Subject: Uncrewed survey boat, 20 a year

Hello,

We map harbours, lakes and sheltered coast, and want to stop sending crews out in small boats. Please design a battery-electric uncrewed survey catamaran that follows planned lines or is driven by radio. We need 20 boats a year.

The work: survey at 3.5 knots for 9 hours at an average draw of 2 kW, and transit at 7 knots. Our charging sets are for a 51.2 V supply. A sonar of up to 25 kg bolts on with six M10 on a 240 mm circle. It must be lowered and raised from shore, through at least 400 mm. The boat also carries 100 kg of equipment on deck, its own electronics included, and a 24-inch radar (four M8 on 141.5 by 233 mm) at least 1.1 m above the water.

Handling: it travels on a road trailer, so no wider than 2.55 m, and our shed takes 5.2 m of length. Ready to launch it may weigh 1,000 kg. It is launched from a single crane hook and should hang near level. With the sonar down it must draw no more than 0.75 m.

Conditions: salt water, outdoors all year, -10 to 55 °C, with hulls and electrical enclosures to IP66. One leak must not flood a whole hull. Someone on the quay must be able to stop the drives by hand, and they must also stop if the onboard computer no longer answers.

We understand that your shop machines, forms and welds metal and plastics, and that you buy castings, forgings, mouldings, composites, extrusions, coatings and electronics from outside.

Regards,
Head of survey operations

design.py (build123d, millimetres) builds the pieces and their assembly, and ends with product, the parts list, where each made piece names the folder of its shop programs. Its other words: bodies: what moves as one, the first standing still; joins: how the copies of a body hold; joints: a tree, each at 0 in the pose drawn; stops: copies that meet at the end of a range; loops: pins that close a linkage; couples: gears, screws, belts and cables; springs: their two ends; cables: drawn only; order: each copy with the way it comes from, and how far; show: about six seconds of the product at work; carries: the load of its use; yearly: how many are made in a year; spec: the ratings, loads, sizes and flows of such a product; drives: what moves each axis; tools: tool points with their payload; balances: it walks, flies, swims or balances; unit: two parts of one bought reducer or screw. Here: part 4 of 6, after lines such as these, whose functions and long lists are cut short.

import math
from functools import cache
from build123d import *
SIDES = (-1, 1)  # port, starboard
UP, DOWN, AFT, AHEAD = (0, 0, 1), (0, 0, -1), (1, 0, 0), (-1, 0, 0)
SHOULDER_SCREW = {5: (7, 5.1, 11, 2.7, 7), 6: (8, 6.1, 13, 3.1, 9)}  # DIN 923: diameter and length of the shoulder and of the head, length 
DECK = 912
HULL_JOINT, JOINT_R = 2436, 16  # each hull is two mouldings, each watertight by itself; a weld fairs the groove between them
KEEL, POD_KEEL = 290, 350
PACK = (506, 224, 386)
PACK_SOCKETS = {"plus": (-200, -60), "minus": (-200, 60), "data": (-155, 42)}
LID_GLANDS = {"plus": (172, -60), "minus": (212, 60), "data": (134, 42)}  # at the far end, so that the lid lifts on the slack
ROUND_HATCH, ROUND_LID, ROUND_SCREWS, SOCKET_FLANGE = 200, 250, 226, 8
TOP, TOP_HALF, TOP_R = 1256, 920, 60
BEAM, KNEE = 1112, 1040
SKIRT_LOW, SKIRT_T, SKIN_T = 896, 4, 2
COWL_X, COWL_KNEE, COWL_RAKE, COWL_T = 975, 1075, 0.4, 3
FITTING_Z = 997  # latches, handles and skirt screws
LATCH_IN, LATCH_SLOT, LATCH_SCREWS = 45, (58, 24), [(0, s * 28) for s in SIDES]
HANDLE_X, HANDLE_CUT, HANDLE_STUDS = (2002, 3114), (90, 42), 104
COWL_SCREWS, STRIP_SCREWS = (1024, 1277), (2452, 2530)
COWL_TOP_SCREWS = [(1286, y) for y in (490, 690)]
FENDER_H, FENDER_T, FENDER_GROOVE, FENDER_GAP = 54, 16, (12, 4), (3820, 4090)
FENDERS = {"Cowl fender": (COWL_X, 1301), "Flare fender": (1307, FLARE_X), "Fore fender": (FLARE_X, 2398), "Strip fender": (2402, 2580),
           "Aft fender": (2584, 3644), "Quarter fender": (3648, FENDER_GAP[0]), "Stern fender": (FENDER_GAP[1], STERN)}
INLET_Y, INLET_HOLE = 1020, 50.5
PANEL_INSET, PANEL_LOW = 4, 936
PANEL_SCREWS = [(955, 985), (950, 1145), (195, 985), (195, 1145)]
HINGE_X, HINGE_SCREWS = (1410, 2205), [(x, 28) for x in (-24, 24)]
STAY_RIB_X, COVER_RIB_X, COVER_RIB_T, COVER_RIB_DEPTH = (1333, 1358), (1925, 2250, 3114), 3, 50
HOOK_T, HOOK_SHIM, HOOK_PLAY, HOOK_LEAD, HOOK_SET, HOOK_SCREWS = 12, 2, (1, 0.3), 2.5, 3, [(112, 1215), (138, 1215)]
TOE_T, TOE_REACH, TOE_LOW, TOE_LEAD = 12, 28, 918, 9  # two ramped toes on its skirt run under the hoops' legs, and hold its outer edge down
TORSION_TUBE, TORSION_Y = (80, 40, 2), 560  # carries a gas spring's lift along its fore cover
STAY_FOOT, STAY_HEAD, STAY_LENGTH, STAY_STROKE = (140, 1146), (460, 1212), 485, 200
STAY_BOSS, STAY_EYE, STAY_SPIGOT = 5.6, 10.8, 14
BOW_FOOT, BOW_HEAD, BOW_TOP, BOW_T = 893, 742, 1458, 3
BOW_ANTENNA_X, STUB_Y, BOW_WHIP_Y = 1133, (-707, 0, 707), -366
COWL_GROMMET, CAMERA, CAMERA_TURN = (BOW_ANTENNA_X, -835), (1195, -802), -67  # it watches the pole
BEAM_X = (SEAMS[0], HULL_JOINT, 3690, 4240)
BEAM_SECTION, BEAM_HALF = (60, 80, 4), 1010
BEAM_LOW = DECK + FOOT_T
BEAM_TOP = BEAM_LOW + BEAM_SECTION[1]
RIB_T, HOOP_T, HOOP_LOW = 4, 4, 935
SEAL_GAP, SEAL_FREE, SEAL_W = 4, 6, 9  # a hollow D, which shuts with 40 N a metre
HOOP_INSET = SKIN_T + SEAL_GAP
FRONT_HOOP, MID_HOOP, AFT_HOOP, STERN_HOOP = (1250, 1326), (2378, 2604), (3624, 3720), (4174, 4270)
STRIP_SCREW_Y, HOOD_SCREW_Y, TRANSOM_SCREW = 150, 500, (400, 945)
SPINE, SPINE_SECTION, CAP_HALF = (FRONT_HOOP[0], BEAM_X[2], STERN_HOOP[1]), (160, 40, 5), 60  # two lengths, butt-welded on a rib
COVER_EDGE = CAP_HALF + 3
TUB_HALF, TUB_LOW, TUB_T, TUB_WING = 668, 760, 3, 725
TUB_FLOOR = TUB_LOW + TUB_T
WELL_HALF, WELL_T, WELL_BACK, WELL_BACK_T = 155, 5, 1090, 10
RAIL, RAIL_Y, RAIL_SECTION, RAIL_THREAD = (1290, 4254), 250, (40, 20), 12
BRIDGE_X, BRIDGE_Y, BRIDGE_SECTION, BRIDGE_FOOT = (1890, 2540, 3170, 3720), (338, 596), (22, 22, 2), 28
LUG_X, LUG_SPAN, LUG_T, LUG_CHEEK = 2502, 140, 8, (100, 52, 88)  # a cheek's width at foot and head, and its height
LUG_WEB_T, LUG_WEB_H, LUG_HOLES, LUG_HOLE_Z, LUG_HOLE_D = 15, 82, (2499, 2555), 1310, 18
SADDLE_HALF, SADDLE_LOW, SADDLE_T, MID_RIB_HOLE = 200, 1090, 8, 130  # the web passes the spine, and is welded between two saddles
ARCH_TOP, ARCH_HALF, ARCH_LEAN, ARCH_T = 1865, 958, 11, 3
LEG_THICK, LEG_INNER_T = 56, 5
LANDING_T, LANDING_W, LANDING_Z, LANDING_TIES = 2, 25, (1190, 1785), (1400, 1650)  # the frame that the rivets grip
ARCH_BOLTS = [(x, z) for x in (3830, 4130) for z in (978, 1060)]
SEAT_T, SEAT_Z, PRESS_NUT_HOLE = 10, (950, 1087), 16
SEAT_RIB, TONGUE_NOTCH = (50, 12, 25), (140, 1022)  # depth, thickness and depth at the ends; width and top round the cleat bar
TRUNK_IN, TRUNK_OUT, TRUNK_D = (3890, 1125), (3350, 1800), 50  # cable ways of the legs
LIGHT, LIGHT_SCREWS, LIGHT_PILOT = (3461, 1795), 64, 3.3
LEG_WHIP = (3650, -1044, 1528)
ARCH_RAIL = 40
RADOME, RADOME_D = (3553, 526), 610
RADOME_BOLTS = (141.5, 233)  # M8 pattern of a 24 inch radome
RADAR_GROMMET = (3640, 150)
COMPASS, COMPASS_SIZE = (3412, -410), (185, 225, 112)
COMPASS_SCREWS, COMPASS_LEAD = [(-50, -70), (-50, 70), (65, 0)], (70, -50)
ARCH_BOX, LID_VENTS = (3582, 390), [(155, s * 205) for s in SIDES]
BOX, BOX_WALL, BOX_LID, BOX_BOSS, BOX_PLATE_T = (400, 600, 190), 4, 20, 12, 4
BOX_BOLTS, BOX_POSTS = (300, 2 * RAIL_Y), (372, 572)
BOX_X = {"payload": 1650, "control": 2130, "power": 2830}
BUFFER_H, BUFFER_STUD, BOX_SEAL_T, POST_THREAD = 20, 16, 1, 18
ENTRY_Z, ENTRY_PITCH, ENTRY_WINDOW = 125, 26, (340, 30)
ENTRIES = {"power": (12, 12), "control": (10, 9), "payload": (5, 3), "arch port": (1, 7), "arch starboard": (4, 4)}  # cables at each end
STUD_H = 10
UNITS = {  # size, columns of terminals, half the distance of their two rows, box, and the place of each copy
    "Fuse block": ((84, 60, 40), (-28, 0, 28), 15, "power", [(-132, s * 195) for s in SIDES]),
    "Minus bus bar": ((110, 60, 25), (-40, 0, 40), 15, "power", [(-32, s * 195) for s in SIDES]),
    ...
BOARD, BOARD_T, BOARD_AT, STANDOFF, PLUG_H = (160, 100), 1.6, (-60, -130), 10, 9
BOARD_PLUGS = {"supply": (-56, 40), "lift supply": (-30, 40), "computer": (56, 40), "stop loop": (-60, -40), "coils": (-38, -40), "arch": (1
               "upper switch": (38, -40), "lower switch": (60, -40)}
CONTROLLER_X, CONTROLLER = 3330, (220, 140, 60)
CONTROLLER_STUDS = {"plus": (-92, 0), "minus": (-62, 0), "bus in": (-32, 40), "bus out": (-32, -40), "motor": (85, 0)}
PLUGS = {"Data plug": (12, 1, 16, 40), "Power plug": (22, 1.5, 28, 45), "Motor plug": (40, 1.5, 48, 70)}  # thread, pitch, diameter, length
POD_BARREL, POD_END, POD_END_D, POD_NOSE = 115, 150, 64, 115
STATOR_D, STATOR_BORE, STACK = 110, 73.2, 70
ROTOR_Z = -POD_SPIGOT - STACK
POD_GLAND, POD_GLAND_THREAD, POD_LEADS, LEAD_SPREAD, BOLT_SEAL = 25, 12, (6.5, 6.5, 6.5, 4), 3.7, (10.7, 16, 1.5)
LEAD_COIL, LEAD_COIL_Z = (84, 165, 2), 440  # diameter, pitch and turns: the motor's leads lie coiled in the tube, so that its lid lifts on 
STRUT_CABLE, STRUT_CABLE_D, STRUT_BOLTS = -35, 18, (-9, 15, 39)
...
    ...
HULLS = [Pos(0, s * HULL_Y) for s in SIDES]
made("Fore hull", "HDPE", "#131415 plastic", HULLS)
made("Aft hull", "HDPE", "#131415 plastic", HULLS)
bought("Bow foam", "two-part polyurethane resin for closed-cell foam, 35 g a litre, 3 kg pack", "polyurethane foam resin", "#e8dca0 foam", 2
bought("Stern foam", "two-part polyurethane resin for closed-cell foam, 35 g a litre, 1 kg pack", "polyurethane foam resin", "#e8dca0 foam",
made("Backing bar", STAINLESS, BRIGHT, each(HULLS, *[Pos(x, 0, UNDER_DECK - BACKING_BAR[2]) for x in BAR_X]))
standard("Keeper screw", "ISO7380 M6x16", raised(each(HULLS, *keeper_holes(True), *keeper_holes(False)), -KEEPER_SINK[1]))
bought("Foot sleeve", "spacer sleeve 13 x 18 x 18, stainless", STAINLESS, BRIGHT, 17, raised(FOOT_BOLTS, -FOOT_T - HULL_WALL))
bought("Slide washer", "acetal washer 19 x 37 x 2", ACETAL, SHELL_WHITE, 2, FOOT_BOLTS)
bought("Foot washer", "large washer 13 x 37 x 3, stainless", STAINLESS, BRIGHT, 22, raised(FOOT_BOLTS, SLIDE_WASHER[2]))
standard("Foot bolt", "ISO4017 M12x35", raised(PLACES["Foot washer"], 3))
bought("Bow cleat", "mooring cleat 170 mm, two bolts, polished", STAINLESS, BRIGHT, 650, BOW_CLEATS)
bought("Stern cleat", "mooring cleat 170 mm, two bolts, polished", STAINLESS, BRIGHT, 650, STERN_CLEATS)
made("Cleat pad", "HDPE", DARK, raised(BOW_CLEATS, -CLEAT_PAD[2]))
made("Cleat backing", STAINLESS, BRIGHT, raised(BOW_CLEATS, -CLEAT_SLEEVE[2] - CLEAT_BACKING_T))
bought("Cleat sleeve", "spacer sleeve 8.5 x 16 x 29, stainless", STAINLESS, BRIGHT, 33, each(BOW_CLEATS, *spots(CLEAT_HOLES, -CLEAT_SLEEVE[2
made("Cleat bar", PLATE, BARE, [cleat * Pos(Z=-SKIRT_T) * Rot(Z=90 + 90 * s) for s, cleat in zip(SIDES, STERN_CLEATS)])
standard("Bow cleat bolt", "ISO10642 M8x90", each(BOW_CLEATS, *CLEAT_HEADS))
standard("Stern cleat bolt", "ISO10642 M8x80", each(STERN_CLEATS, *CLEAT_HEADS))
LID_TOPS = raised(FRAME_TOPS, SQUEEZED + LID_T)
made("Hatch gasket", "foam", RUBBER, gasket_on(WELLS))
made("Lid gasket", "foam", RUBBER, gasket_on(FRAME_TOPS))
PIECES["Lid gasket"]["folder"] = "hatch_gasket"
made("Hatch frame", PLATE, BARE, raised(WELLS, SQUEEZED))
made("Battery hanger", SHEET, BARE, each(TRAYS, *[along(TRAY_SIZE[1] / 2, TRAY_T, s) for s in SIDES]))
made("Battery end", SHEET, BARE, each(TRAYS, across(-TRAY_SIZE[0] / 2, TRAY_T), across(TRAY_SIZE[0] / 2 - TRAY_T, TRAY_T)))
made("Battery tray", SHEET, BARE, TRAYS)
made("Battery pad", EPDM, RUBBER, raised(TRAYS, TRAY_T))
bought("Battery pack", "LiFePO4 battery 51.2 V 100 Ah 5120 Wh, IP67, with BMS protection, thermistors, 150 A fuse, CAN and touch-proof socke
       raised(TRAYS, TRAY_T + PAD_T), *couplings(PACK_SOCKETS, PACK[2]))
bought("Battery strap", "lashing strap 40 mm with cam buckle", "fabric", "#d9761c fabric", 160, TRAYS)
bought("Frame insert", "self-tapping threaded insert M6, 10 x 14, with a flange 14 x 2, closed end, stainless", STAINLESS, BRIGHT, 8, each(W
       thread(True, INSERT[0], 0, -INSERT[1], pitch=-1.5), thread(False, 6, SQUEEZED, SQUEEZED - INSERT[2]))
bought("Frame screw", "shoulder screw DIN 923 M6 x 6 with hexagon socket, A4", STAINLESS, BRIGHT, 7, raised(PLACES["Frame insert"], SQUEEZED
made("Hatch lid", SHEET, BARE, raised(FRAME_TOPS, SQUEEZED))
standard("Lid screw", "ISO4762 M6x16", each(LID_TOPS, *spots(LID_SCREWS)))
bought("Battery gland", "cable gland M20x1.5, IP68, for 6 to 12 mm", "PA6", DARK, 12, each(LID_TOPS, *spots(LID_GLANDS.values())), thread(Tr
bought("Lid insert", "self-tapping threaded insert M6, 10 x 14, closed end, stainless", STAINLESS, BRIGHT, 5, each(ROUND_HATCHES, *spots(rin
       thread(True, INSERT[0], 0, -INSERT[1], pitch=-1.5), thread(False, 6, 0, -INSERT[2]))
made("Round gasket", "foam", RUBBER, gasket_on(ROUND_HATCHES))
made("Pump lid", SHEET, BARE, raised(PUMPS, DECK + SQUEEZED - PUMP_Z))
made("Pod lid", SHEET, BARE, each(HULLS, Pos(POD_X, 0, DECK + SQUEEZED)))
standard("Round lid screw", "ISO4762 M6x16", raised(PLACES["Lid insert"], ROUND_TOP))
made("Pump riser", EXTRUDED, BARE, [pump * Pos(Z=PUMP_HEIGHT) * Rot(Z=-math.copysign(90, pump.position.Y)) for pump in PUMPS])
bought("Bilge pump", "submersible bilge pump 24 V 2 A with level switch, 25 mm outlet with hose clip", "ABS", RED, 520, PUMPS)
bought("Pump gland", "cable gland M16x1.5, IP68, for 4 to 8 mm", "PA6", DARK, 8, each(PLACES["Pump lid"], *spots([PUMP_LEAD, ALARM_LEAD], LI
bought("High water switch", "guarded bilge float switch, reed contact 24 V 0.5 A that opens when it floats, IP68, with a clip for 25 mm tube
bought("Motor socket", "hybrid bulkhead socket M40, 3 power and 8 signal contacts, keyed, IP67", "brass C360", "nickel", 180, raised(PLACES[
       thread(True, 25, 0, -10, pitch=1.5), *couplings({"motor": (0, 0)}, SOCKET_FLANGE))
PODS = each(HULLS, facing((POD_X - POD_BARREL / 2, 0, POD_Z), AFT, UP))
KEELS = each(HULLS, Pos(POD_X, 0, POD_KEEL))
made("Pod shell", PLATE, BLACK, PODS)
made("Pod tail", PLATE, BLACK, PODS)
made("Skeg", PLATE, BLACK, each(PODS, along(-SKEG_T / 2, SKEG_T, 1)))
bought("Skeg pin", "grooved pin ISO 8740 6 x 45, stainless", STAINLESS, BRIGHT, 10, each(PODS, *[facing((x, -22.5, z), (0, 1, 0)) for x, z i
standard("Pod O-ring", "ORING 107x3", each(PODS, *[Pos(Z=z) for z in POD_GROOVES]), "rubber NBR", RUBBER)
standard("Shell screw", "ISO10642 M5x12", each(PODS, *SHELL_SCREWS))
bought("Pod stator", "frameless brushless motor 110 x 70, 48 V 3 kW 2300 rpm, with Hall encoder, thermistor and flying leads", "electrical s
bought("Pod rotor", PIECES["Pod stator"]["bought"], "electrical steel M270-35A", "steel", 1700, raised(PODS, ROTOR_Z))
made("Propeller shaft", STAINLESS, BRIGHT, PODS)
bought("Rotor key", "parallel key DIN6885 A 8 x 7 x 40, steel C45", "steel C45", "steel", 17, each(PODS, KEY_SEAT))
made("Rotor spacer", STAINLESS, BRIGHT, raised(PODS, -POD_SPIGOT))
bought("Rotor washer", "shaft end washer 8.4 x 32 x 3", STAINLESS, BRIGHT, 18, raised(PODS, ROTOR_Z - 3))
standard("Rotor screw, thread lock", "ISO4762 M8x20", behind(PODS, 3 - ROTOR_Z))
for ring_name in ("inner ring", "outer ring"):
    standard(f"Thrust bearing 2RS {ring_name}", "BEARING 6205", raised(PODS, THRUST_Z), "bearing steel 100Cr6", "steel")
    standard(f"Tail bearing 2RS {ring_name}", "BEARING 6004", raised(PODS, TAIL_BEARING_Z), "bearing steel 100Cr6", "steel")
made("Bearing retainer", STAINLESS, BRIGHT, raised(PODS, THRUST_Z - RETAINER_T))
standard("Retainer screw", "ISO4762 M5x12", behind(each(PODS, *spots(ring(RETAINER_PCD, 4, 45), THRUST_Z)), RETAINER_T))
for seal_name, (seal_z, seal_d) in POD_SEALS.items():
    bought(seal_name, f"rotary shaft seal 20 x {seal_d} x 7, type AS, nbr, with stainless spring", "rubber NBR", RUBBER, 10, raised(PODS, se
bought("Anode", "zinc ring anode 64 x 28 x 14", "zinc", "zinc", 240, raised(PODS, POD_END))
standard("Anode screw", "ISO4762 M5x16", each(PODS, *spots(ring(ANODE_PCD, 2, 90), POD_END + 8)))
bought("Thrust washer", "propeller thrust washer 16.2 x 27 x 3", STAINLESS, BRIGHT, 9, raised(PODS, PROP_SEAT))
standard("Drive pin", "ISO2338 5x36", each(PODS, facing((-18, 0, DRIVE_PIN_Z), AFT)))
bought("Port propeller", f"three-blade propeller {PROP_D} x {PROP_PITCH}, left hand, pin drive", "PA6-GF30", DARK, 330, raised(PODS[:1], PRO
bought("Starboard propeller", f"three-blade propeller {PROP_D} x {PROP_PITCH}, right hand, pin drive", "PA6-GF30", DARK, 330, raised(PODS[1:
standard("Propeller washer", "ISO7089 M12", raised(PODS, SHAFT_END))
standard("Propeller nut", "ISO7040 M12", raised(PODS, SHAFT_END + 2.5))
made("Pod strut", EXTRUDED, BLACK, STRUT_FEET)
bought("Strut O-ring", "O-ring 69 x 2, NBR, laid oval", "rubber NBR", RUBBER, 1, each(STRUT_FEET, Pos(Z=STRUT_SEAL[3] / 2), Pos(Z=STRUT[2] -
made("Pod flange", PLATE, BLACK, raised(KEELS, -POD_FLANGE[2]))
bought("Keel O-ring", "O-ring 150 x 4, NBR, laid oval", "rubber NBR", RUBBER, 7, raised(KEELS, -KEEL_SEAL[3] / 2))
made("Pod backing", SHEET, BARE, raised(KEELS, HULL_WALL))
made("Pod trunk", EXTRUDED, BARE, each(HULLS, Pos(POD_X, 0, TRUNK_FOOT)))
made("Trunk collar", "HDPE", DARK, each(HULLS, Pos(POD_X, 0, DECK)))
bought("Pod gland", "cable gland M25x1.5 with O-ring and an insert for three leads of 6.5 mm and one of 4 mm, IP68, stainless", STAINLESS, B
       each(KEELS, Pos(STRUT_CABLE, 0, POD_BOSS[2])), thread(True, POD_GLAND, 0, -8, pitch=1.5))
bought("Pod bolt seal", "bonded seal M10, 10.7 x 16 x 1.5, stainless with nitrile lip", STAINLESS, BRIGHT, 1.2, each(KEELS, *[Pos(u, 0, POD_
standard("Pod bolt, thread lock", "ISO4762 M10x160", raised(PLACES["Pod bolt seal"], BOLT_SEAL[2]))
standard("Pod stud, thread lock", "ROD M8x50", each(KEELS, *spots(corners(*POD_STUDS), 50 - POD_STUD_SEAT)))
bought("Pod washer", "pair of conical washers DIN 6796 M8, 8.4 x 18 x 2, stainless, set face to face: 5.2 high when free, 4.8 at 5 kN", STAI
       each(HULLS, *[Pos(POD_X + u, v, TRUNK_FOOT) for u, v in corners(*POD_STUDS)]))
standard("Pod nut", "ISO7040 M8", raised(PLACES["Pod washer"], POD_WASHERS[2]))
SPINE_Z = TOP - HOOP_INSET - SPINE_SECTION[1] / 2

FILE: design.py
AFT_HOOPS = [Pos(X=shift) * place for place in both_sides(AFT_HOOP) for shift in (0, STERN_HOOP[0] - AFT_HOOP[0])]
made("Fore tub", SHEET, BARE, HERE)
made("Aft tub", SHEET, BARE, HERE)
made("Bow ramp", SHEET, BLACK, HERE)
made("Equipment rail", PLATE, BARE, [Pos(0, s * RAIL_Y, TUB_FLOOR) for s in SIDES])
made("Floor web", SHEET, BARE, [across(x - RIB_T / 2, RIB_T) for x in BEAM_X])
made("Cable bridge", SHEET, BARE, [Pos(0, s * middle(BRIDGE_Y), TUB_FLOOR) * across(x - BRIDGE_SECTION[0] / 2, BRIDGE_SECTION[0]) for x in BRIDGE_X for s in SIDES])
made("Cross beam", EXTRUDED, BARE, [facing((x, -BEAM_HALF, middle((BEAM_LOW, BEAM_TOP))), (0, 1, 0), AFT) for x in BEAM_X])
made("Beam foot", SHEET, BARE, each(HULLS, *[Pos(x, 0, DECK) for x in BEAM_X if x != HULL_JOINT]))
made("Fixed foot", SHEET, BARE, each(HULLS, Pos(HULL_JOINT, 0, DECK)))
made("Front rib", SHEET, BARE, [across(BEAM_X[0] - RIB_T / 2, RIB_T)])
made("Mid rib", SHEET, BARE, [across(HULL_JOINT - RIB_T / 2, RIB_T)])
made("Rib", SHEET, BARE, [across(x - RIB_T / 2, RIB_T) for x in BEAM_X[2:]])
made("Spine", PLATE, BARE, [facing((SPINE[0], 0, SPINE_Z), AFT, (0, 1, 0))])
made("Spine tail", PLATE, BARE, [facing((SPINE[1], 0, SPINE_Z), AFT, (0, 1, 0))])
made("Stay yoke", SHEET, BARE, [across(x, COVER_RIB_T) for x in STAY_RIB_X])
made("Spine cap", SHEET, WHITE, [Pos(Z=TOP - HOOP_INSET)])
made("Front hoop port", SHEET, BLACK, HERE)
made("Front hoop starboard", SHEET, BLACK, HERE)
made("Mid hoop", SHEET, BLACK, both_sides(MID_HOOP))
made("Aft hoop", SHEET, BLACK, AFT_HOOPS)
made("Arch seat", PLATE, BARE, [leg_layer(s, LEG_THICK, SEAT_T) for s in SIDES])
made("Seat rib", PLATE, BARE, [on_leg(middle(BEAM_X[2:]), middle((ARCH_BOLTS[0][1], ARCH_BOLTS[1][1])), s, LEG_THICK + SEAT_T) * Rot(X=-90) * Pos(Z=-SEAT_RIB[1] / 2) for s in SIDES])
made("Well side", SHEET, BLACK, [along(WELL_HALF, WELL_T, s) for s in SIDES])
made("Well back", PLATE, BLACK, [across(WELL_BACK, WELL_BACK_T)])
made("Bow bulkhead", SHEET, BLACK, HERE)
made("Lifting cheek", PLATE, BLACK, [Pos(Z=TOP) * across(LUG_X + s * (LUG_SPAN + LUG_T) / 2 - LUG_T / 2, LUG_T) for s in SIDES])
made("Lifting web", PLATE, BLACK, [along(-LUG_WEB_T / 2, LUG_WEB_T, 1)])
made("Lifting saddle", SHEET, BARE, [across(x, SADDLE_T) for x in (LUG_ROOT[0] - SADDLE_T, LUG_ROOT[1])])

# Screwed covers: each screw's head, and the copy and the depth at which its clinch nut sits
STRIP_TOPS = [Pos(middle(MID_STRIP), s * STRIP_SCREW_Y, TOP) for s in SIDES]
COWL_TOPS = [Pos(x, s * y, TOP) for s in SIDES for x, y in COWL_TOP_SCREWS]
COVER_SCREWS = {"strip top": [(place, f"Mid hoop-{k + 1}", HOOP_INSET + HOOP_T) for k, place in enumerate(STRIP_TOPS)],
                "strip": [(on_skirt(x, FITTING_Z, s), f"Mid hoop-{1 + (s > 0)}", SKIRT_T + HOOP_T) for s in SIDES for x in STRIP_SCREWS],
                "hood top": [(place, f"Aft hoop-{k + 1}", HOOP_INSET + HOOP_T) for k, place in enumerate(HOOD_SCREWS)],
                "hood": [(place, "Aft tub-1", SKIN_T + TUB_T) for place in TRANSOM_SCREWS],
                "cheek": [(on_skirt(x, z, s), f"Aft hoop-{2 + s + k // 2}", SKIRT_T + HOOP_T) for s in SIDES for k, (x, z) in enumerate(FIN_SCREWS)],
                "cowl": [(on_skirt(x, FITTING_Z, s, SKIRT_T - COWL_T), host, COWL_T + depth) for s, hoop_name in zip(SIDES, ("port", "starboard"))
                         for x, host, depth in zip(COWL_SCREWS, ("Bow bulkhead-1", f"Front hoop {hoop_name}-1"), (TUB_T, HOOP_T))],
                "cowl top": [(place, f"Front hoop {'port' if place.position.Y < 0 else 'starboard'}-1", HOOP_INSET + HOOP_T) for place in COWL_TOPS],
                "panel": [(on_front(s * y, z, PANEL_INSET), "Bow bulkhead-1", SKIN_T + TUB_T) for s in SIDES for y, z in PANEL_SCREWS]}
CLINCHED = [(cover, *screw) for cover, screws in COVER_SCREWS.items() for screw in screws]
standard("Cover screw, thread lock", "ISO7380 M6x16", [place for _, place, _, _ in CLINCHED])
standard("Clinch nut", "CLINCH M6", [place * Pos(Z=-depth) * FLIP for _, place, _, depth in CLINCHED])
bought("Cover spacer", "self-adhesive nylon spacer 6.6 x 18 x 4", "PA6", DARK, 1, raised(STRIP_TOPS + HOOD_SCREWS, -HOOP_INSET))
bought("Cowl spacer", "self-adhesive nylon spacer 6.6 x 18 x 3", "PA6", DARK, 1, raised(COWL_TOPS, -HOOP_INSET))
made("Cowl", SHEET, ORANGE, HERE)
made("Bow frame", SHEET, ORANGE, HERE)
made("Front panel port", SHEET, PALE, HERE)
made("Front panel starboard", SHEET, PALE, HERE)
made("Mid strip port", SHEET, WHITE, HERE)
made("Mid strip starboard", SHEET, WHITE, HERE)
made("Strip skirt", SHEET, ORANGE, both_sides(MID_STRIP))
made("Stern hood", SHEET, WHITE, HERE)
made("Hood corner", SHEET, WHITE, raised([on_slope(middle(CORNER_X), middle(CORNER_Y), s) for s in SIDES], -SKIN_T))
made("Stern cheek", SHEET, ORANGE, [along(BEAM - SKIRT_T, SKIRT_T, s) for s in SIDES])
INLET = [on_slope(middle(MID_STRIP), INLET_Y, -1)]
bought("Charge inlet", "charge inlet 60 V 63 A with two pilot contacts, IP67, with screw cap", STAINLESS, "#6f7478 paint", 380, INLET, thread(True, 50, 0, -45, pitch=1.5))
bought("Inlet nut", "lock nut M50x1.5", "PA6", DARK, 14, behind(INLET, SKIN_T), thread(False, 50, 0, 6, pitch=1.5))
CONTROL_THREADS = thread(True, 22, 0, -14, pitch=1.5), thread(True, 12, -CONTROL_DEPTH, -CONTROL_DEPTH - STUD_H, pitch=1)
bought("Stop button", "emergency stop button 22 mm, 40 mm head, twist release, 2 NC, M12 socket, IP67", "PA6", RED, 60, STOP_BUTTONS, *CONTROL_THREADS)
bought("Main switch", "key switch 22 mm, on and off, M12 socket, IP67", "PA6", DARK, 60, [MAIN_SWITCH], *CONTROL_THREADS)
for fender_name, fender_span in FENDERS.items():
    made(fender_name, EPDM, RUBBER, [on_skirt(middle(fender_span), SKIRT_LOW + FENDER_H / 2, s, (SKIRT_T - COWL_T) * (fender_span[0] == COWL_X)) for s in SIDES])

# Covers that open. A gas spring's end lock and a latch's detent lie inside the bought units
HINGES = [Pos(x, s * HINGE_LINE, TOP) * Rot(Z=90 - 90 * s) for s in SIDES for x in HINGE_X]
LEAF_SCREWS = each(HINGES, *spots(HINGE_SCREWS, 2))
LATCHES = [on_skirt(x, FITTING_Z, s) * Rot(Z=turn) for s in SIDES for span in (FORE_COVER, AFT_COVER) for x, turn in zip(latch_x(span), (180, 0))]
HANDLES = [on_skirt(x, FITTING_Z, s) for s in SIDES for x in HANDLE_X]
STAY_X = middle(STAY_RIB_X) + COVER_RIB_T / 2
STAY_ENDS = [[Vector(STAY_X, s * y, z) for y, z in (STAY_FOOT, STAY_HEAD)] for s in SIDES]
STAY_BOSSES = [facing(end, way) * Pos(Z=-STAY_BOSS - STAY_EYE / 2) for ends in STAY_ENDS for end in ends for way in (AFT, AHEAD)]
made("Fore cover port", SHEET, WHITE, HERE)
made("Fore cover starboard", SHEET, WHITE, HERE)
made("Fore skirt port", SHEET, ORANGE, HERE)
made("Fore skirt starboard", SHEET, ORANGE, HERE)
made("Aft cover", SHEET, WHITE, both_sides(AFT_COVER))
made("Aft skirt", SHEET, ORANGE, both_sides(AFT_COVER))
made("Stay rib", SHEET, WHITE, [across(x, COVER_RIB_T, s) for s in SIDES for x in STAY_RIB_X])
made("Fore cover rib", SHEET, WHITE, [across(x, COVER_RIB_T, s) for s in SIDES for x in COVER_RIB_X[:2]])
made("Torsion tube", EXTRUDED, WHITE, [facing((TORSION_X[0], s * TORSION_Y, TORSION_Z), AFT, (0, 1, 0)) for s in SIDES])
made("Cover rib", SHEET, WHITE, [across(COVER_RIB_X[2], COVER_RIB_T, s) for s in SIDES])
made("Cover toe", PLATE, ORANGE, [across(x, TOE_T, s) for s in SIDES for x in (AFT_COVER[0] + 4, AFT_COVER[1] - 4 - TOE_T)])
HOOK_X = (MID_HOOP[1] + HOOK_PLAY[0], AFT_HOOP[0] - HOOK_PLAY[0] - HOOK_T)
HOOK_BACKS = [facing((x + HOOK_T * (way > 0), s * y, z), (way, 0, 0)) for s in SIDES for x, way in zip(HOOK_X, (1, -1)) for y, z in HOOK_SCREWS]
made("Hook rib", SHEET, WHITE, [across(x, COVER_RIB_T, s) for s in SIDES for x in (HOOK_X[0] + HOOK_T + HOOK_SHIM, HOOK_X[1] - HOOK_SHIM - COVER_RIB_T)])
made("Cover hook", ACETAL, DARK, [across(x, HOOK_T, s) for s in SIDES for x in HOOK_X])
bought("Hook shim", "stack of shim washers 5.3 x 15, 0.5 each, 2 mm on average, stainless", STAINLESS, BRIGHT, 2, HOOK_BACKS)
standard("Hook washer", "ISO7089 M5", raised(HOOK_BACKS, HOOK_SHIM + COVER_RIB_T))
standard("Hook screw, nylon patch", "ISO4762 M5x16", raised(PLACES["Hook washer"], 1))
D_SEAL = "self-adhesive hollow D seal 9 x 6, EPDM sponge"
bought("Front seam seal", f"{D_SEAL}, 1.0 m", "foam", RUBBER, 14, [across(FORE_COVER[0] + 5, SEAL_W, s) for s in SIDES])
bought("Seam seal", f"{D_SEAL}, 1.1 m", "foam", RUBBER, 15, [across(x, SEAL_W, s) for s in SIDES for x in (FORE_COVER[1] - 5 - SEAL_W, AFT_COVER[0] + 5, AFT_COVER[1] - 5 - SEAL_W)])
bought("Spine seal", f"{D_SEAL}, 1 m", "foam", RUBBER, 14, [Pos(middle(span), s * (COVER_EDGE + 8), TOP - HOOP_INSET) for s in SIDES for span in (FORE_COVER, AFT_COVER)])
for leaf_name in ("Hinge fixed leaf", "Hinge moving leaf"):
    bought(leaf_name, "marine butt hinge 76 x 81 x 2, stainless, 2 screws a leaf", STAINLESS, BRIGHT, 60, HINGES)
standard("Hinge screw, thread lock", "ISO7380 M5x10", spots(CAP_SCREWS, TOP + 2))
standard("Leaf screw", "ISO7380 M5x12", LEAF_SCREWS)
standard("Leaf nut", "ISO7040 M5", behind(LEAF_SCREWS, 2 + SKIN_T))
LATCH = "quarter-turn compression latch, 76 mm flange, stainless, with its own stops and detent"
bought("Latch body", LATCH, STAINLESS, BRIGHT, 150, LATCHES)
bought("Latch handle", LATCH, STAINLESS, BRIGHT, 85, LATCHES)
standard("Latch screw", "ISO4762 M4x12", each(LATCHES, *spots(LATCH_SCREWS, 6)))
bought("Cover handle", "recessed pull 120 x 62, stainless, two M4 studs", STAINLESS, BRIGHT, 140, HANDLES, *[thread(True, 4, 0, -11, (s * HANDLE_STUDS / 2, 0)) for s in SIDES])
standard("Handle nut", "ISO10511 M4", behind(each(HANDLES, *[Pos(s * HANDLE_STUDS / 2, 0) for s in SIDES]), SKIRT_T))
made("Stay boss", PLATE, BARE, STAY_BOSSES)
bought("Stay pin", "headed pin 8 x 32 with a groove for an E-clip, stainless", STAINLESS, BRIGHT, 15, raised(STAY_BOSSES[1::2], -COVER_RIB_T))
standard("Stay clip", "DIN6799 6", raised(PLACES["Stay pin"], CLIP_Z + 0.05))
GAS_SPRING = "marine gas spring 8/18, stainless, stroke 200, 485 between eyes, 600 N, locking itself when out"
bought("Gas spring rod", GAS_SPRING, STAINLESS, "chrome", 115, [facing(foot, AFT, head - foot) for foot, head in STAY_ENDS])
bought("Gas spring tube", GAS_SPRING, STAINLESS, BRIGHT, 158, [facing(head, AFT, foot - head) for foot, head in STAY_ENDS])

# Arch
ARCH_BOLT_HEADS = [on_leg(x, z, s, LEG_THICK - LEG_INNER_T) for s in SIDES for x, z in ARCH_BOLTS]
ARCH_RAILS = [Pos(ARCH_BOX[0] + s * BOX_BOLTS[0] / 2, 0, ARCH_RAIL_Z) for s in SIDES]
RADAR, COMPASS_FOOT = [Pos(*RADOME, ARCH_TOP)], [Pos(*COMPASS, ARCH_TOP)]
RADOME_HOLES = behind(each(RADAR, *spots(corners(*RADOME_BOLTS))), ARCH_T)
ARCH_STEMS = spots(STEM_SPOTS, ARCH_TOP)
BOW_STEMS = [Pos(BOW_ANTENNA_X, y, BOW_TOP) for y in (*STUB_Y, BOW_WHIP_Y)] + [Pos(*CAMERA, TOP) * Rot(Z=CAMERA_TURN)]
WHIP_FOOT = [Pos(*LEG_WHIP)]
LIGHTS = [on_leg(*LIGHT, s) for s in SIDES]
STEM = thread(True, 16, 0, -18, pitch=1.5)
made("Leg outer plate", SHEET, BLACK, [leg_layer(s, 0, ARCH_T) for s in SIDES])
made("Leg inner plate", SHEET, BLACK, [leg_layer(s, LEG_THICK - LEG_INNER_T, LEG_INNER_T) for s in SIDES])
made("Leg landing", SHEET, BLACK, [leg_layer(s, LEG_THICK - LEG_INNER_T - LANDING_T, LANDING_T) for s in SIDES])
bought("Leg rivet", "closed-end blind rivet 4.8 x 12, dome, aluminium, grip 6 to 8", SHEET, BARE, 1.2,
       [leg_layer(s, LEG_THICK, 0) * Pos(u, v) * Rot(X=90 - 90 * s) for s in SIDES for u, v in RIVETS])
PIECES["Leg rivet"]["set"] = True
RIMS = ("Leg nose rim", "Leg tail rim", "Lower window liner", "Upper window liner", "Lower window head", "Upper window head")
for rim_name in RIMS:
    made(rim_name, SHEET, BLACK, [leg_layer(s, ARCH_T, RIM_WIDTH) for s in SIDES])
made("Arch platform", SHEET, BLACK, HERE)
made("Arch rail", EXTRUDED, BLACK, ARCH_RAILS)
made("Whip bracket", SHEET, BLACK, HERE)
standard("Arch washer", "ISO7089 M12", ARCH_BOLT_HEADS)
standard("Arch bolt", "ISO4017 M12x30", raised(ARCH_BOLT_HEADS, 2.5))
bought("Seat nut", "press nut M12 for plate, stainless", STAINLESS, BRIGHT, 28, behind(ARCH_BOLT_HEADS, LEG_INNER_T + SEAT_T), thread(False, 12, -3, 10))
bought("Rivet nut", "blind rivet nut M8, flat head, sheet 0.5-3, stainless", STAINLESS, BRIGHT, 7, each(ARCH_RAILS, *RIVET_NUT_HOLES),
       thread(False, 8, 1.5, -14))
SOLID_STATE_RADAR = "solid-state radar in a 24 inch radome, 24 V 60 W, with scanner motor and encoder"
bought("Radome base", SOLID_STATE_RADAR, "ASA", "#1c2a52 plastic", 4200, RADAR, *[thread(False, 8, 0, 25, at) for at in corners(*RADOME_BOLTS)])
bought("Radome cover", SOLID_STATE_RADAR, "ASA", SHELL_WHITE, 1700, RADAR)
bought("Radar scanner", SOLID_STATE_RADAR, "ASA", LIGHT_GREY, 1400, RADAR)
standard("Radome washer", "ISO7089 M8", RADOME_HOLES)
standard("Radome bolt", "ISO4017 M8x20", raised(RADOME_HOLES, 1.6))
SATELLITE_COMPASS = "satellite compass with GNSS antennas and inertial sensor, 24 V 3 W"
bought("Compass base", SATELLITE_COMPASS, "ASA", "#34373b plastic", 600, COMPASS_FOOT, *[thread(False, 5, 0, 12, at) for at in COMPASS_SCREWS])
bought("Compass cover", SATELLITE_COMPASS, "ASA", SHELL_WHITE, 400, raised(COMPASS_FOOT, 28))
standard("Compass screw", "ISO4762 M5x12", behind(each(COMPASS_FOOT, *spots(COMPASS_SCREWS)), ARCH_T))
bought("Weather mount", "marine antenna mount 1 inch - 14, hollow", STAINLESS, BRIGHT, 380, ARCH_STEMS[:1], STEM, thread(True, 25.4, 78, 98, pitch=1.814))
bought("Weather station", "ultrasonic weather station 24 V 1 W", "ASA", SHELL_WHITE, 300, raised(ARCH_STEMS[:1], 78), thread(False, 25.4, 0, 22, pitch=1.814))
OMNI = "omnidirectional antenna 2.4 GHz, 330 mm, bulkhead base"
bought("Arch antenna", OMNI, "ASA", SHELL_WHITE, 190, ARCH_STEMS[1:3], STEM)
bought("Antenna cap", OMNI, "PVC", RED, 10, raised(ARCH_STEMS[1:3], 298))
bought("Puck antenna", "GNSS antenna for the AIS transponder, 48 mm puck, bulkhead base", "ASA", SHELL_WHITE, 60, ARCH_STEMS[3:], STEM)
bought("Stub antenna", "stub antenna LTE and WLAN, 115 mm, bulkhead base", "ASA", DARK, 60, BOW_STEMS[:3], STEM)
bought("Bow whip antenna", "whip antenna UHF, 330 mm, bulkhead base", STAINLESS, "black paint", 70, BOW_STEMS[3:4], STEM)
bought("Camera", "network camera IP68, 12 V 4 W, bulkhead base", PLATE, "black paint", 180, BOW_STEMS[4:], STEM)
bought("Lookout camera", "flush network camera, 180 degree lens, 22 mm, IP68, 12 V 3 W", PLATE, "black paint", 60, LOOKOUTS, CONTROL_THREADS[0])
bought("Leg whip antenna", "whip antenna VHF and AIS, 850 mm", STAINLESS, "#3a3c3e paint", 160, WHIP_FOOT, thread(True, 10, 0, -18))
bought("Stem nut", "thin nut M16x1.5", STAINLESS, BRIGHT, 9, behind(ARCH_STEMS, ARCH_T) + behind(BOW_STEMS, BOW_T), thread(False, 16, 0, 5, pitch=1.5))
standard("Whip nut", "ISO7040 M10", behind(WHIP_FOOT, ARCH_T))
bought("Port light", "LED side light, red, 24 V 2 W, IP67", "PC", RED, 70, LIGHTS[:1])
bought("Starboard light", "LED side light, green, 24 V 2 W, IP67", "PC", "#168a45 plastic", 70, LIGHTS[1:])
standard("Light screw", "TAPPING 4.2x13", each(LIGHTS, *[Pos(s * LIGHT_SCREWS / 2, 0, 4) for s in SIDES]))
bought("Grommet", "rubber grommet for a 30 mm hole in 3 mm sheet", EPDM, RUBBER, 4, [Pos(*RADAR_GROMMET, ARCH_TOP), Pos(*COWL_GROMMET, TOP)])
bought("Light grommet", "rubber grommet for a 16 mm hole in 5 mm sheet", EPDM, RUBBER, 2, behind(LIGHTS, LEG_THICK))
bought("Leg grommet", "rubber grommet for a 50 mm hole in 5 mm sheet", EPDM, RUBBER, 10, behind([on_leg(*way, s) for s in SIDES for way in (TRUNK_IN, TRUNK_OUT)], LEG_THICK))
bought("Well grommet", "rubber grommet for a 70 mm hole in 10 mm plate", EPDM, RUBBER, 22, [facing((WELL_BACK, 0, WELL_Z), AHEAD)])

# Sonar pole
POLE, LIFT = [Pos(X=POLE_X)], [Pos(X=POLE_X + LIFT_X)]
GUIDE_TOP = GUIDE_Z[1] + GUIDE_T
GUIDES = each(POLE, Pos(Z=GUIDE_Z[0] + GUIDE_T) * FLIP, Pos(Z=GUIDE_Z[1]))
FOOT_LOW = raised(POLE, POLE_LOW - POLE_FOOT_T)
SONAR = raised(FOOT_LOW, -INSULATOR_T)
SCREW_SHOULDER = raised(LIFT, LIFT_BEARING_Z - 0.1)
ARM_TOP = each(POLE, Pos(TRACK_X - ARM_BLOCK[0] / 2, 0, ARM_Z))
LOCK = each(POLE, facing((FRONT_BAR_X - BAR[0] / 2, 0, LOCK_Z), AHEAD))
made("Pole", EXTRUDED, "#c3c7ca aluminium", POLE)
bought("Conduit", "rigid PVC conduit 20 x 1.5, 925 long", "PVC", DARK, 115, each(POLE, Pos(CONDUIT_X, CONDUIT_Y, CONDUIT_Z[0])))
bought("Web grommet", "rubber grommet for a 16 mm hole in 6 mm plate", EPDM, RUBBER, 2, each(POLE, WEB_HOLE))
made("Pole cap", PLATE, "#26282a aluminium", raised(POLE, POLE_TOP))
standard("Cap screw", "ISO10642 M8x25", each(POLE, *spots(LIFT_ROD_SPOTS + POLE_PORTS, POLE_TOP + POLE_CAP_T)))
made("Pole foot", PLATE, BLACK, FOOT_LOW)
standard("Pole foot screw", "ISO4762 M8x30", each(FOOT_LOW, *[place * FLIP for place in spots(POLE_PORTS, FOOT_COUNTERBORE[1])]))
bought("Sonar head", "multibeam sonar head with inertial sensor and sound speed probe, 12 V 60 W", "titanium grade 2", "#24272a paint", 9500, SONAR,
       *[thread(False, 10, 0, -18, at) for at in ring(SONAR_PCD, 6, 30)])
made("Sonar insulator", ACETAL, DARK, SONAR)
bought("Sonar dowel", "dowel 8 x 26, ground glass-epoxy rod", "phenolic laminate", "#c9cf9a plastic", 2.5, each(SONAR, *spots(SONAR_DOWELS, -10)))
bought("Sonar bush", "insulating sleeve with flange for M10, 10.2 x 13 x 20, glass-epoxy", "phenolic laminate", "#c9cf9a plastic", 3, each(FOOT_LOW, *spots(ring(SONAR_PCD, 6, 30), POLE_FOOT_T)))
standard("Sonar washer", "ISO7089 M10", raised(PLACES["Sonar bush"], SONAR_BUSH[3]))
standard("Sonar bolt", "ISO4762 M10x40", raised(PLACES["Sonar washer"], 2))
bought("Foot anode", "zinc disc anode 40 x 20", "zinc", "zinc", 150, each(FOOT_LOW, *spots(FOOT_ANODES, POLE_FOOT_T)))
standard("Foot anode screw", "ISO4762 M6x20", raised(PLACES["Foot anode"], FOOT_ANODE[1] / 2))
made("Guide plate", PLATE, BLACK, GUIDES)
SEATS = each(GUIDES, *PAD_SEATS)
SPRUNG_SEATS, SOLID_SEATS = SEATS[:2] + SEATS[6:], SEATS[2:6]  # the drag bears aft in the lower plate, and forward in the upper
made("Guide pad", ACETAL, DARK, SOLID_SEATS)
made("Sprung pad", ACETAL, DARK, SPRUNG_SEATS)

made("Pad spring", EPDM, RUBBER, each(SPRUNG_SEATS, facing((PAD_BACK - (PAD_SPRING_FITTED + PAD_SPRING[0]) / 2, 0, PAD_SPRING[2] / 2 - PAD_POCKET), AFT, UP)))
bought("Guide shim", "laminated shim 24 x 17, stainless, peeled in steps of 0.05 from 4 mm, 2 mm on average", STAINLESS, BRIGHT, 6, SEATS)
standard("Bush screw, thread lock", "ISO4762 M5x16", each(SOLID_SEATS, Pos(OVAL_END_R + PAD_SCREW, 0, PAD_FLANGE[1])))
bought("Pad screw, thread lock", "shoulder screw DIN 923 M5 x 5 with hexagon socket, A4", STAINLESS, BRIGHT, 4, each(SPRUNG_SEATS, Pos(X=OVAL_END_R + PAD_SCREW)),
       thread(True, 5, 0, -SHOULDER_SCREW[5][4]))
made("Front bar", PLATE, BLACK, each(POLE, Pos(FRONT_BAR_X, 0, BAR_FOOT)))
made("Aft bar", PLATE, BLACK, each(POLE, Pos(AFT_BAR_X, 0, BAR_FOOT)))
standard("Bar screw", "ISO4762 M8x35", each(POLE, *spots(BAR_SCREWS[:2], GUIDE_TOP), *[place * FLIP for place in spots(BAR_SCREWS, GUIDE_Z[0])]))
standard("Carrier screw", "ISO4762 M8x65", each(POLE, *spots(BAR_SCREWS[2:], GUIDE_TOP)))
standard("Guide bolt", "ISO4017 M10x30", [facing((WELL_BACK + WELL_BACK_T, s * GUIDE_BOLT_Y, z + GUIDE_T / 2), AFT) for z in GUIDE_Z for s in SIDES])
made("Nut carrier", PLATE, BLACK, raised(LIFT, GUIDE_Z[1] - CARRIER_T))
made("Screw guard", EXTRUDED, BLACK, raised(LIFT, GUARD_LOW))
made("Grip lug", SHEET, BLACK, raised(LIFT, GRIP_Z - GRIP_LUG_T))
LEAD_SCREW = "trapezoidal lead screw Tr20x4 x 832, stainless, ends machined, with flanged bronze nut"
bought("Lift screw", LEAD_SCREW, STAINLESS, BRIGHT, 1680, SCREW_SHOULDER)
bought("Lift nut", LEAD_SCREW, "phosphor bronze", "bronze", 270, raised(LIFT, NUT_Z))
standard("Nut screw", "ISO4762 M5x20", each(LIFT, *spots(ring(NUT_PCD, 4, 45), NUT_Z + NUT_FLANGE)))
bought("Stop collar", "threaded clamp collar Tr20x4, 32 x 14, stainless", STAINLESS, BRIGHT, 52, each(LIFT, Pos(Z=NUT_Z + NUT_FLANGE + NUT_BODY), Pos(Z=LOWER_COLLAR_Z)))
for ring_name in ("inner ring", "outer ring"):
    standard(f"Lift bearing 2RS {ring_name}", "BEARING 6202", SCREW_SHOULDER, "stainless steel 420")
bought("Lift circlip", "stainless circlip for a 15 mm shaft, DIN 471", "stainless spring steel 301", BRIGHT, 1, raised(SCREW_SHOULDER, 11))
PIECES["Lift circlip"]["flexible"] = True
bought("Lift coupling", "rigid clamp coupling 12 to 12, 28 x 35, stainless", STAINLESS, BRIGHT, 130, raised(SCREW_SHOULDER, 22))
made("Lift block", PLATE, BARE, raised(LIFT, LIFT_BEARING_Z))
made("Lift retainer", STAINLESS, BRIGHT, raised(SCREW_SHOULDER, -LIFT_RETAINER_T))
GEAR_MOTOR = "planetary gear motor 24 V 100 W, 10:1, 300 rpm, 3 N m, with encoder and suppression, IP67"
bought("Lift motor", GEAR_MOTOR, "mild steel S235", "black paint", 1500, raised(LIFT, MOTOR_Z), *[thread(False, 5, 0, 10, at) for at in ring(MOTOR_PCD, 4, 45)])
bought("Lift motor shaft", GEAR_MOTOR, STAINLESS, BRIGHT, 45, raised(LIFT, MOTOR_Z))
standard("Motor screw", "ISO4762 M5x80", behind(each(SCREW_SHOULDER, *spots(ring(MOTOR_PCD, 4, 45))), LIFT_RETAINER_T))
made("Lift rod", STAINLESS, BRIGHT, each(LIFT, *spots(LIFT_RODS, MOTOR_Z)))
standard("Rod screw", "ISO4762 M8x85", behind(PLACES["Lift rod"], LIFT_BLOCK_H))
PLUNGER = "stainless index plunger M16x1.5 with red knob, pin 8, travel 8, rest position"
bought("Lock pin body", PLUNGER, STAINLESS, BRIGHT, 38, LOCK, thread(True, 16, -1, -26, pitch=1.5))
bought("Lock pin", PLUNGER, STAINLESS, RED, 26, LOCK)
bought("Limit switch", "magnetic proximity switch M12, 24 V PNP, IP68, with its lock nut", STAINLESS, BRIGHT, 30,
       each(POLE, *[facing((AFT_BAR_X + BAR[0] / 2, s * SWITCH_Y, SWITCH_Z), AFT) for s in SIDES]), thread(True, 12, 0, -46, pitch=1))
bought("Switch magnet", "samarium-cobalt disc magnet 10 x 3", "samarium cobalt", "nickel", 2, raised(each(POLE, *SWITCH_MARKS), -3.6))
bought("Cord grip", "split rubber cable grommet for a 24 mm hole, with strain relief for 8 and 6 mm", EPDM, RUBBER, 12,
       each(POLE, facing((AFT_BAR_X + BAR[0] / 2, 0, BAR_CABLE_Z), AFT, DOWN), Pos(LIFT_X + GRIP[0], GRIP[1], GRIP_Z) * Rot(Z=-90)))
made("Arm block", PLATE, BLACK, ARM_TOP)
standard("Block screw", "ISO7380 M6x40", each(ARM_TOP, *BLOCK_HOLES))
made("Antenna arm", PLATE, BLACK, ARM_TOP)
standard("Arm screw", "ISO4762 M6x20", each(ARM_TOP, *spots(ARM_FIXINGS, ARM[2])))
standard("Antenna screw", "ISO4762 M6x8", each(ARM_TOP, *spots(ARM_SPARES, ARM[2])))

# Boxes: three on the deck, and two upside down under the arch with their +y outboard
RAIL_TOP = TUB_FLOOR + RAIL_SECTION[1]
BOXES = {name: Pos(x, 0, RAIL_TOP + BUFFER_H + BOX_SEAL_T) for name, x in BOX_X.items()}
for box_name, box_side, box_turn in (("arch port", -1, FLIP), ("arch starboard", 1, Rot(Y=180))):
    BOXES[box_name] = Pos(ARCH_BOX[0], box_side * ARCH_BOX[1], ARCH_RAIL_Z - ARCH_RAIL / 2 - 1.5 - BOX_SEAL_T) * box_turn
BOX_PIECES = {"payload": ("Metal box", "Payload plate", "Metal box bolt, nylon patch", "Payload box lid"), "control": ("Box", "Control plate", "Box bolt, nylon patch", "Box lid"),
              "power": ("Metal box", "Power plate", "Metal box bolt, nylon patch", "Power box lid"),
              **dict.fromkeys(("arch port", "arch starboard"), ("Box", "Arch box plate", "Arch box bolt, nylon patch", "Arch box lid"))}


def boxes_with(name):
    return [box for box, names in BOX_PIECES.items() if name in names]


def box_places(name):
    return [BOXES[box] for box in boxes_with(name)]


CONTROLLERS = [Pos(CONTROLLER_X, s * RAIL_Y, RAIL_TOP) for s in SIDES]
BOARD_FEET = each([BOXES["control"]], *spots(BOARD_SCREWS, unit_z("control")))
POST_THREADS = [thread(False, 6, BOX[2], BOX[2] - POST_THREAD, at) for at in corners(*BOX_POSTS)]
bought("Box buffer", "rubber buffer 30 x 20, stainless, M8 stud 16 long and M8 thread 10 deep", EPDM, RUBBER, 40, [Pos(x, s * RAIL_Y, RAIL_TOP) for x in BUFFER_X for s in SIDES],
       thread(True, 8, 0, -BUFFER_STUD), thread(False, 8, BUFFER_H, BUFFER_H - 10))
bought("Box seal", "bonded seal M8, 8.7 x 14 x 1, stainless with nitrile lip", STAINLESS, BRIGHT, 0.6, each(BOXES.values(), *spots(corners(*BOX_BOLTS), -BOX_SEAL_T)))
bought("Box", "enclosure 400 x 600 x 210, IP67, with vent membrane", "PC", LIGHT_GREY, 3600, box_places("Box"), *POST_THREADS)
bought("Metal box", "cast aluminium enclosure 400 x 600 x 210, painted, IP67, with vent membrane", "aluminium A356", PALE, 7400, box_places("Metal box"), *POST_THREADS)
for lid_name, lid_holes, is_metal in (("Box lid", "", False), ("Arch box lid", " and two 22 mm holes", False), ("Payload box lid", "", True), ("Power box lid", " and a 22 mm hole", True)):
    bought(lid_name, f"enclosure lid 400 x 600 with foamed-in seal{lid_holes}", *(("aluminium A356", PALE, 3100) if is_metal else ("PC", LIGHT_GREY, 1300)), raised(box_places(lid_name), BOX[2]))
PLACES["Arch box lid"][1] *= Rot(Z=180)  # its vents lie aft, like the other's
bought("Lid vent", "draining vent plug M22x1.5 with membrane, IP67", "PA6", DARK, 9, each(PLACES["Arch box lid"], *spots(LID_VENTS, BOX_LID)), CONTROL_THREADS[0])
bought("Isolator handle", "door-coupling handle for an isolator, 22 mm, IP66, padlockable", "PA6", RED, 90, each([BOXES["power"]], *spots(ISOLATOR, BOX[2] + BOX_LID)), CONTROL_THREADS[0])
NUTTED = [(name, place) for name, wall in (("Stop button", SKIN_T), ("Main switch", SKIN_T), ("Isolator handle", BOX_WALL), ("Lid vent", BOX_WALL), ("Lookout camera", ARCH_T))
          for place in behind(PLACES[name], wall)]
bought("Button nut", "lock nut M22x1.5", "PA6", DARK, 3, [place for _, place in NUTTED], thread(False, 22, 0, 6, pitch=1.5))
standard("Box lid screw", "ISO4762 M6x35", each(BOXES.values(), *spots(corners(*BOX_POSTS), BOX[2] + BOX_LID)))
for bolt_name, bolt_length in (("Metal box bolt, nylon patch", 20), ("Box bolt, nylon patch", 25), ("Arch box bolt, nylon patch", 30)):
    standard(bolt_name, f"ISO4762 M8x{bolt_length}", [BOXES[box] * place for box in boxes_with(bolt_name) for place in spots(corners(*BOX_BOLTS), unit_z(box))])
for plate_name in ("Payload plate", "Control plate", "Power plate", "Arch box plate"):
    made(plate_name, SHEET, BARE, [BOXES[box] * Pos(Z=plate_seat(box)[0]) for box in boxes_with(plate_name)])
ENTRY_ENDS = [(count, box, s) for box, counts in ENTRIES.items() for count, s in zip(counts, SIDES)]
for ways in sorted({count for count, _, _ in ENTRY_ENDS}):
    bought(f"Entry plate {ways}", f"snap-in cable entry plate, IP66, with strain relief, {ways} of its membranes pierced", "TPE", LIGHT_GREY, 110,
           [BOXES[box] * facing((0, s * BOX[1] / 2, ENTRY_Z), (0, s, 0), AFT) for count, box, s in ENTRY_ENDS if count == ways])
for unit_name, unit_sold_as, unit_finish, unit_grams in (
        ("Fuse block", "fuse block 58 V with a common bar, two 80 A pack fuses and a third fuse, 63 A to port and 10 A to starboard", DARK, 300),
        ("Minus bus bar", "bus bar 250 A, six studs", DARK, 380),
        ("Contactor", "contactor 58 V 150 A with pre-charge, coil 24 V 0.3 A, and a fused auxiliary stud", "#3a3c3e plastic", 450),
        ("Feeder fuse", "bolt-down fuse 58 V 100 A in a covered holder", DARK, 90),
        ("Isolator switch", "two-pole remote battery isolator switch 58 V 200 A, latching, with a shaft to work it by hand", DARK, 800),
        ("Charge contactor", "two-pole contactor 58 V 80 A, coil 24 V, with an auxiliary break contact", "#3a3c3e plastic", 420),
        ("Pump converter", "isolated converter 48 V to 24 V 240 W", "#2b5fa8 paint", 320),
        ("Pump fuse block", "blade fuse block 32 V with four 4 A fuses", DARK, 90),
        ("Computer fuse block", "blade fuse block 32 V with a 5 A and a 20 A fuse", DARK, 80),
        ("Converter 24 V", "isolated converter 48 V to 24 V 480 W", "#2b5fa8 paint", 800),
        ("Converter 12 V", "isolated converter 48 V to 12 V 360 W", "#2b5fa8 paint", 700),
        ("Vehicle computer", "fanless vehicle computer 12 V 25 W with CAN, RS-485, Ethernet and four contact inputs", "black paint", 2400),
        ("Lift driver", "motor driver 24 V 10 A with encoder input and CAN", "black paint", 220),
        ("Radio router", "LTE, WLAN and UHF radio router 12 V 15 W with powered Ethernet", "#55585b paint", 1500),
        ("Survey computer", "fanless survey computer 12 V 60 W with sonar interface and logging drive", "black paint", 2800),
        ("Navigation hub", "NMEA 2000 hub with AIS transponder and light outputs, 24 V 12 W", "#55585b paint", 1300),
        ("Radar interface", "radar interface with Ethernet switch and 2.4 GHz radio, 24 V 10 W", "#55585b paint", 1400)):
    bought(unit_name, unit_sold_as, "PA6" if "plastic" in unit_finish else "aluminium A380", unit_finish, unit_grams,
           each([BOXES[UNITS[unit_name][3]]], *spots(UNITS[unit_name][4], unit_z(UNITS[unit_name][3]))))
UNIT_SCREWS = [(UNITS[name][3], place) for name in UNITS for place in each(PLACES[name], *spots(unit_screws(name), 3))]
standard("Unit screw, thread lock", "ISO4762 M4x8", [place for _, place in UNIT_SCREWS])
bought("Board standoff", "hexagon standoff M3 x 10, male and female", "brass C360", "nickel", 2, BOARD_FEET, thread(True, 3, 0, -6), thread(False, 3, STANDOFF, STANDOFF - 7))
made("Safety board", "FR4", "green", [BOXES["control"] * Pos(*BOARD_AT, unit_z("control") + STANDOFF)])
standard("Board screw", "ISO4762 M3x6", raised(BOARD_FEET, STANDOFF + BOARD_T))
bought("Motor controller", "brushless motor controller 48 V 120 A with CAN and Hall inputs, IP67, with touch-proof sockets", "aluminium A380", "black paint", 2600, CONTROLLERS,
       *couplings(CONTROLLER_STUDS, CONTROLLER[2]))

standard("Controller screw, thread lock", "ISO4762 M6x16", each(CONTROLLERS, *spots(CONTROLLER_SCREWS, 6)))

# Plugs: the copy that each one sits on, and its terminal there
PLUGGED = {(f"{host}-{k + 1}", terminal): place * seat * Pos(*centre) for host, seat, terminals in (
    ("Battery pack", Pos(Z=PACK[2]), PACK_SOCKETS), ("Motor socket", Pos(Z=SOCKET_FLANGE), {"motor": (0, 0)}), ("Motor controller", Pos(Z=CONTROLLER[2]), CONTROLLER_STUDS),
    *[(name, FLIP * Pos(Z=CONTROL_DEPTH), {"data": (0, 0)}) for name in ("Stop button", "Main switch")]) for k, place in enumerate(PLACES[host]) for terminal, centre in terminals.items()}
for plug_name, plug_sold_as, plug_grams in (("Data plug", "plug M12, 5 poles, keyed, IP67", 15), ("Power plug", "single-pole plug 150 A for 25 mm2, keyed for its pole, touch-proof, IP67", 55),
                                            ("Motor plug", "hybrid plug M40, 3 power and 8 signal contacts, keyed, touch-proof, IP67", 240)):
    bought(plug_name, plug_sold_as, "PA6", DARK, plug_grams, [place for (_, terminal), place in PLUGGED.items() if plug_kind(terminal) == plug_name],
           thread(False, PLUGS[plug_name][0], 0, STUD_H + 3, pitch=PLUGS[plug_name][1]))


# ---------------------------------------------------------------- cables, most of their ways

LANE_Y, LANE_PITCH = 355, 16  # cables lie side by side on the tub's floor
OVER_HULL, OVER_PACK = 1005, 845


def cable(d, colour, *way, on_pole=None):
    """Rounds each corner of the way to 3.5 diameters, or to its fourth number; from corner on_pole on, the cable rides with the pole."""
    points, radii = zip(*[(Vector(x, y, z), *(radius or [3.5 * d])) for x, y, z, *radius in way])
    body = lambda k: "boat" if on_pole is None or k < on_pole else "pole"
    through = [(body(0), points[0], points[1] - points[0])]
    for k in range(1, len(points) - 1):
        come, go = (points[k] - points[k - 1]).normalized(), (points[k + 1] - points[k]).normalized()
        back = radii[k] * math.tan(math.radians(come.get_angle(go) / 2))
        if back > 0.2:
            through += [(body(k), points[k] - come * back, come), (body(k), points[k] + go * back, go)]
    through.append((body(len(points)), points[-1], points[-1] - points[-2]))
    return {"d": d, "finish": f"{colour} rubber", "through": [[b, [round(v, 2) for v in p], [round(v, 4) for v in u.normalized()]] for b, p, u in through]}


def at(place, x=0, y=0, z=0):
    return (place * Pos(x, y, z)).position


def stud(unit, column, row, side=1):
    """A terminal, as its box and its place there; row 1 is the one nearer the box's end."""
    size, columns, half, box, places = UNITS[unit]
    x, y = places[side > 0 and len(places) > 1]
    return box, x + columns[column], y + row * half * (math.copysign(1, y) if y else side), unit_z(box) + size[2] + STUD_H


def plug(name):
    return "control", BOARD_AT[0] + BOARD_PLUGS[name][0], BOARD_AT[1] + BOARD_PLUGS[name][1], unit_z("control") + STANDOFF + BOARD_T + PLUG_H


def jumper(d, colour, start, end, high=ENTRY_Z):
    """From one terminal to another in the same box."""
    return cable(d, colour, *[at(BOXES[box], x, y, z) for (box, x, y, _), z in ((start, start[3]), (start, high), (end, high), (end, end[3]))])


def leave(terminal, side, hole, high=ENTRY_Z):
    """From a terminal out through an entry plate; high lifts it over the other cables."""
    box, x, y, z = terminal
    out = entry_x(hole, ENTRIES[box][side > 0])
    way = [(x, y, z), (x, y, high)] + [(out, y, high)] * (high != ENTRY_Z) + [(out, side * (BOX[1] / 2 - 32), ENTRY_Z), (out, side * (BOX[1] / 2 + 6), ENTRY_Z)]
    return [at(BOXES[box], *p) for p in way]


def run(d, colour, one, lane, other, on_pole=None):
    """Two ends, each given from its terminal, joined along a lane of the tub (negative: to port)."""
    y, floor = math.copysign(LANE_Y + LANE_PITCH * (abs(lane) - 1), lane), TUB_FLOOR + d / 2 + 1
    a, b = Vector(one[-1]), Vector(other[-1])
    way = [*one, (a.X, y, a.Z), (a.X, y, floor), (b.X, y, floor), (b.X, y, b.Z), *other[::-1]]
    return cable(d, colour, *way, on_pole=on_pole and len(way) - on_pole)


def rise(point, z):
    return [point, (point.X, point.Y, z)]


def from_plug(host, terminal):
    """Straight out of a plug, far enough for a bend."""
    length = PLUGS[plug_kind(terminal)][3]
    return [at(PLUGGED[host, terminal], z=z) for z in (length, 2 * length)]


def controller(side, name):
    return from_plug(f"Motor controller-{1 + (side > 0)}", name)


def from_pack(k, terminal):
    """Along under the lid, and up through its gland."""
    start, gland = from_plug(f"Battery pack-{k + 1}", terminal)[0], at(LID_TOPS[k], *LID_GLANDS[terminal])
    return [*rise(start, OVER_PACK), (gland.X, gland.Y, OVER_PACK), (gland.X, gland.Y, OVER_HULL)]


def motor_lead(side, d, colour, a, b):
    """From the stator round the shaft, up through strut and gland, and in a coil up the trunk to the socket; a and b give its quarter of the bore."""
    pod, socket, z = PODS[side > 0], PLACES["Motor socket"][side > 0], POD_BARREL / 2 + STRUT_CABLE + LEAD_SPREAD * a
    foot = at(pod, 26.5 - 2.5 * a, -LEAD_SPREAD * b, z)
    head, (diameter, pitch, turns), low = at(socket, 5 * a, 5 * b, -25), LEAD_COIL, LEAD_COIL_Z + 4.5 * b
    coil = [(*at(KEELS[side > 0], x, y, low - POD_KEEL + k * pitch / 6), 35) for k, (x, y) in enumerate(ring(diameter - 2 * LEAD_SPREAD * a, 6, 210) * turns, 1)]
    return cable(d, colour, at(pod, *ring(80, 1, -b * (60 + 10 * a))[0], ROTOR_Z + STACK + 14), *rise(foot, low), *coil, (head.X, head.Y, head.Z - 70), head)


def in_pole(x, y, z, *radius):
    return POLE_X + x, y, z, *radius


def pole_loop(offset):
    """From the conduit's top to the well; offset is 1 for the inner lead and -1 for the outer."""
    moving, fixed = (CONDUIT_X, CONDUIT_Y + 3.7 * offset), (LIFT_X + GRIP[0], GRIP[1] - 5 * offset)
    low, radius, z = LOOP_Z + 5 + 5 * offset, math.dist(moving, fixed) / 2 - 1, BAR_CABLE_Z - 5 * offset
    return [in_pole(*p) for p in ((*moving, WEB_HOLE_Z - 14 - 10 * offset), (*moving, low, radius), (*fixed, low, radius), (*fixed, z - 48), (84, 30 - 5 * offset, z - 28),
                                  (103, 0, z), (AFT_BAR_X + 30, 0, z))]


def trunk(side, hole, terminal):
    """From an arch box down inside its leg, and in under the hood."""
    way = leave(terminal, 1, hole)
    mid, clear = LEG_THICK / 2, LEG_THICK + 70
    leg = [(*TRUNK_OUT, clear), (*TRUNK_OUT, mid), (TRUNK_OUT[0] + 6, 1730, mid), (3712, 1306, mid), (3820, 1185, mid), (*TRUNK_IN, mid), (*TRUNK_IN, clear)]
    return way + [way[-1] + Vector(0, side * 40, 0)] + [on_leg(x, z, side, depth).position for x, z, depth in leg]


def aloft(d, terminal, hole, reach, *way):
    """From an arch box's outer end to a fitting; way starts at the fitting."""
    start = leave(terminal, 1, hole)
    turn = start[-1] + Vector(0, math.copysign(reach, start[-1].Y), 0)
    return cable(d, "black", *start, turn, (turn.X, turn.Y, Vector(way[-1]).Z), *way[::-1])


def lookout_lead(camera, column):
    """From the starboard box's inner end, along between the boxes, and up behind the flange to a camera."""
    start, back = leave(stud("Radar interface", column, -1), -1, column), [at(camera, z=z) for z in (-62, -32)]
    lane, low = back[0].Y / 40, start[-1].Z
    across_flange = [(back[0].X, lane, back[0].Z)] * (abs(lane) > 1)
    return cable(4, "black", *start, (start[-1].X, lane, low), (back[0].X, lane, low), *across_flange, *back)


def bow_lead(k, y):
    """From an antenna along behind the bridge's lip, down the port upright and through the cowl; the whip's lead hangs in a drip loop."""
    x, side_y = COWL_GROMMET[0] + 4.5 * (-1) ** k, COWL_GROMMET[1] + 4.5 * (-1) ** (k // 2)
    lane, high = BOW_ANTENNA_X - 30 - 6 * k, BOW_TOP - 14
    start = ([(BOW_ANTENNA_X, y, BOW_TOP - 18), (BOW_ANTENNA_X, y, BOW_TOP - 90, 24), (lane, y - 140, high)] if y == BOW_WHIP_Y else
             [(BOW_ANTENNA_X - 8, y, high), (lane, y, high)])
    return [*start, *[(lane, -BOW_HEAD + 20, high)] * (y > STUB_Y[0]), (x, side_y, TOP + 35), (x, side_y, 1150 - 8 * k), (1352 + 9 * k, side_y, 1150 - 8 * k)]


def from_well(y, z, x):
    """Through the well's back and the front rib."""
    return [(WELL_BACK - 22, y, z), (x, y, z)]


CABLES = []
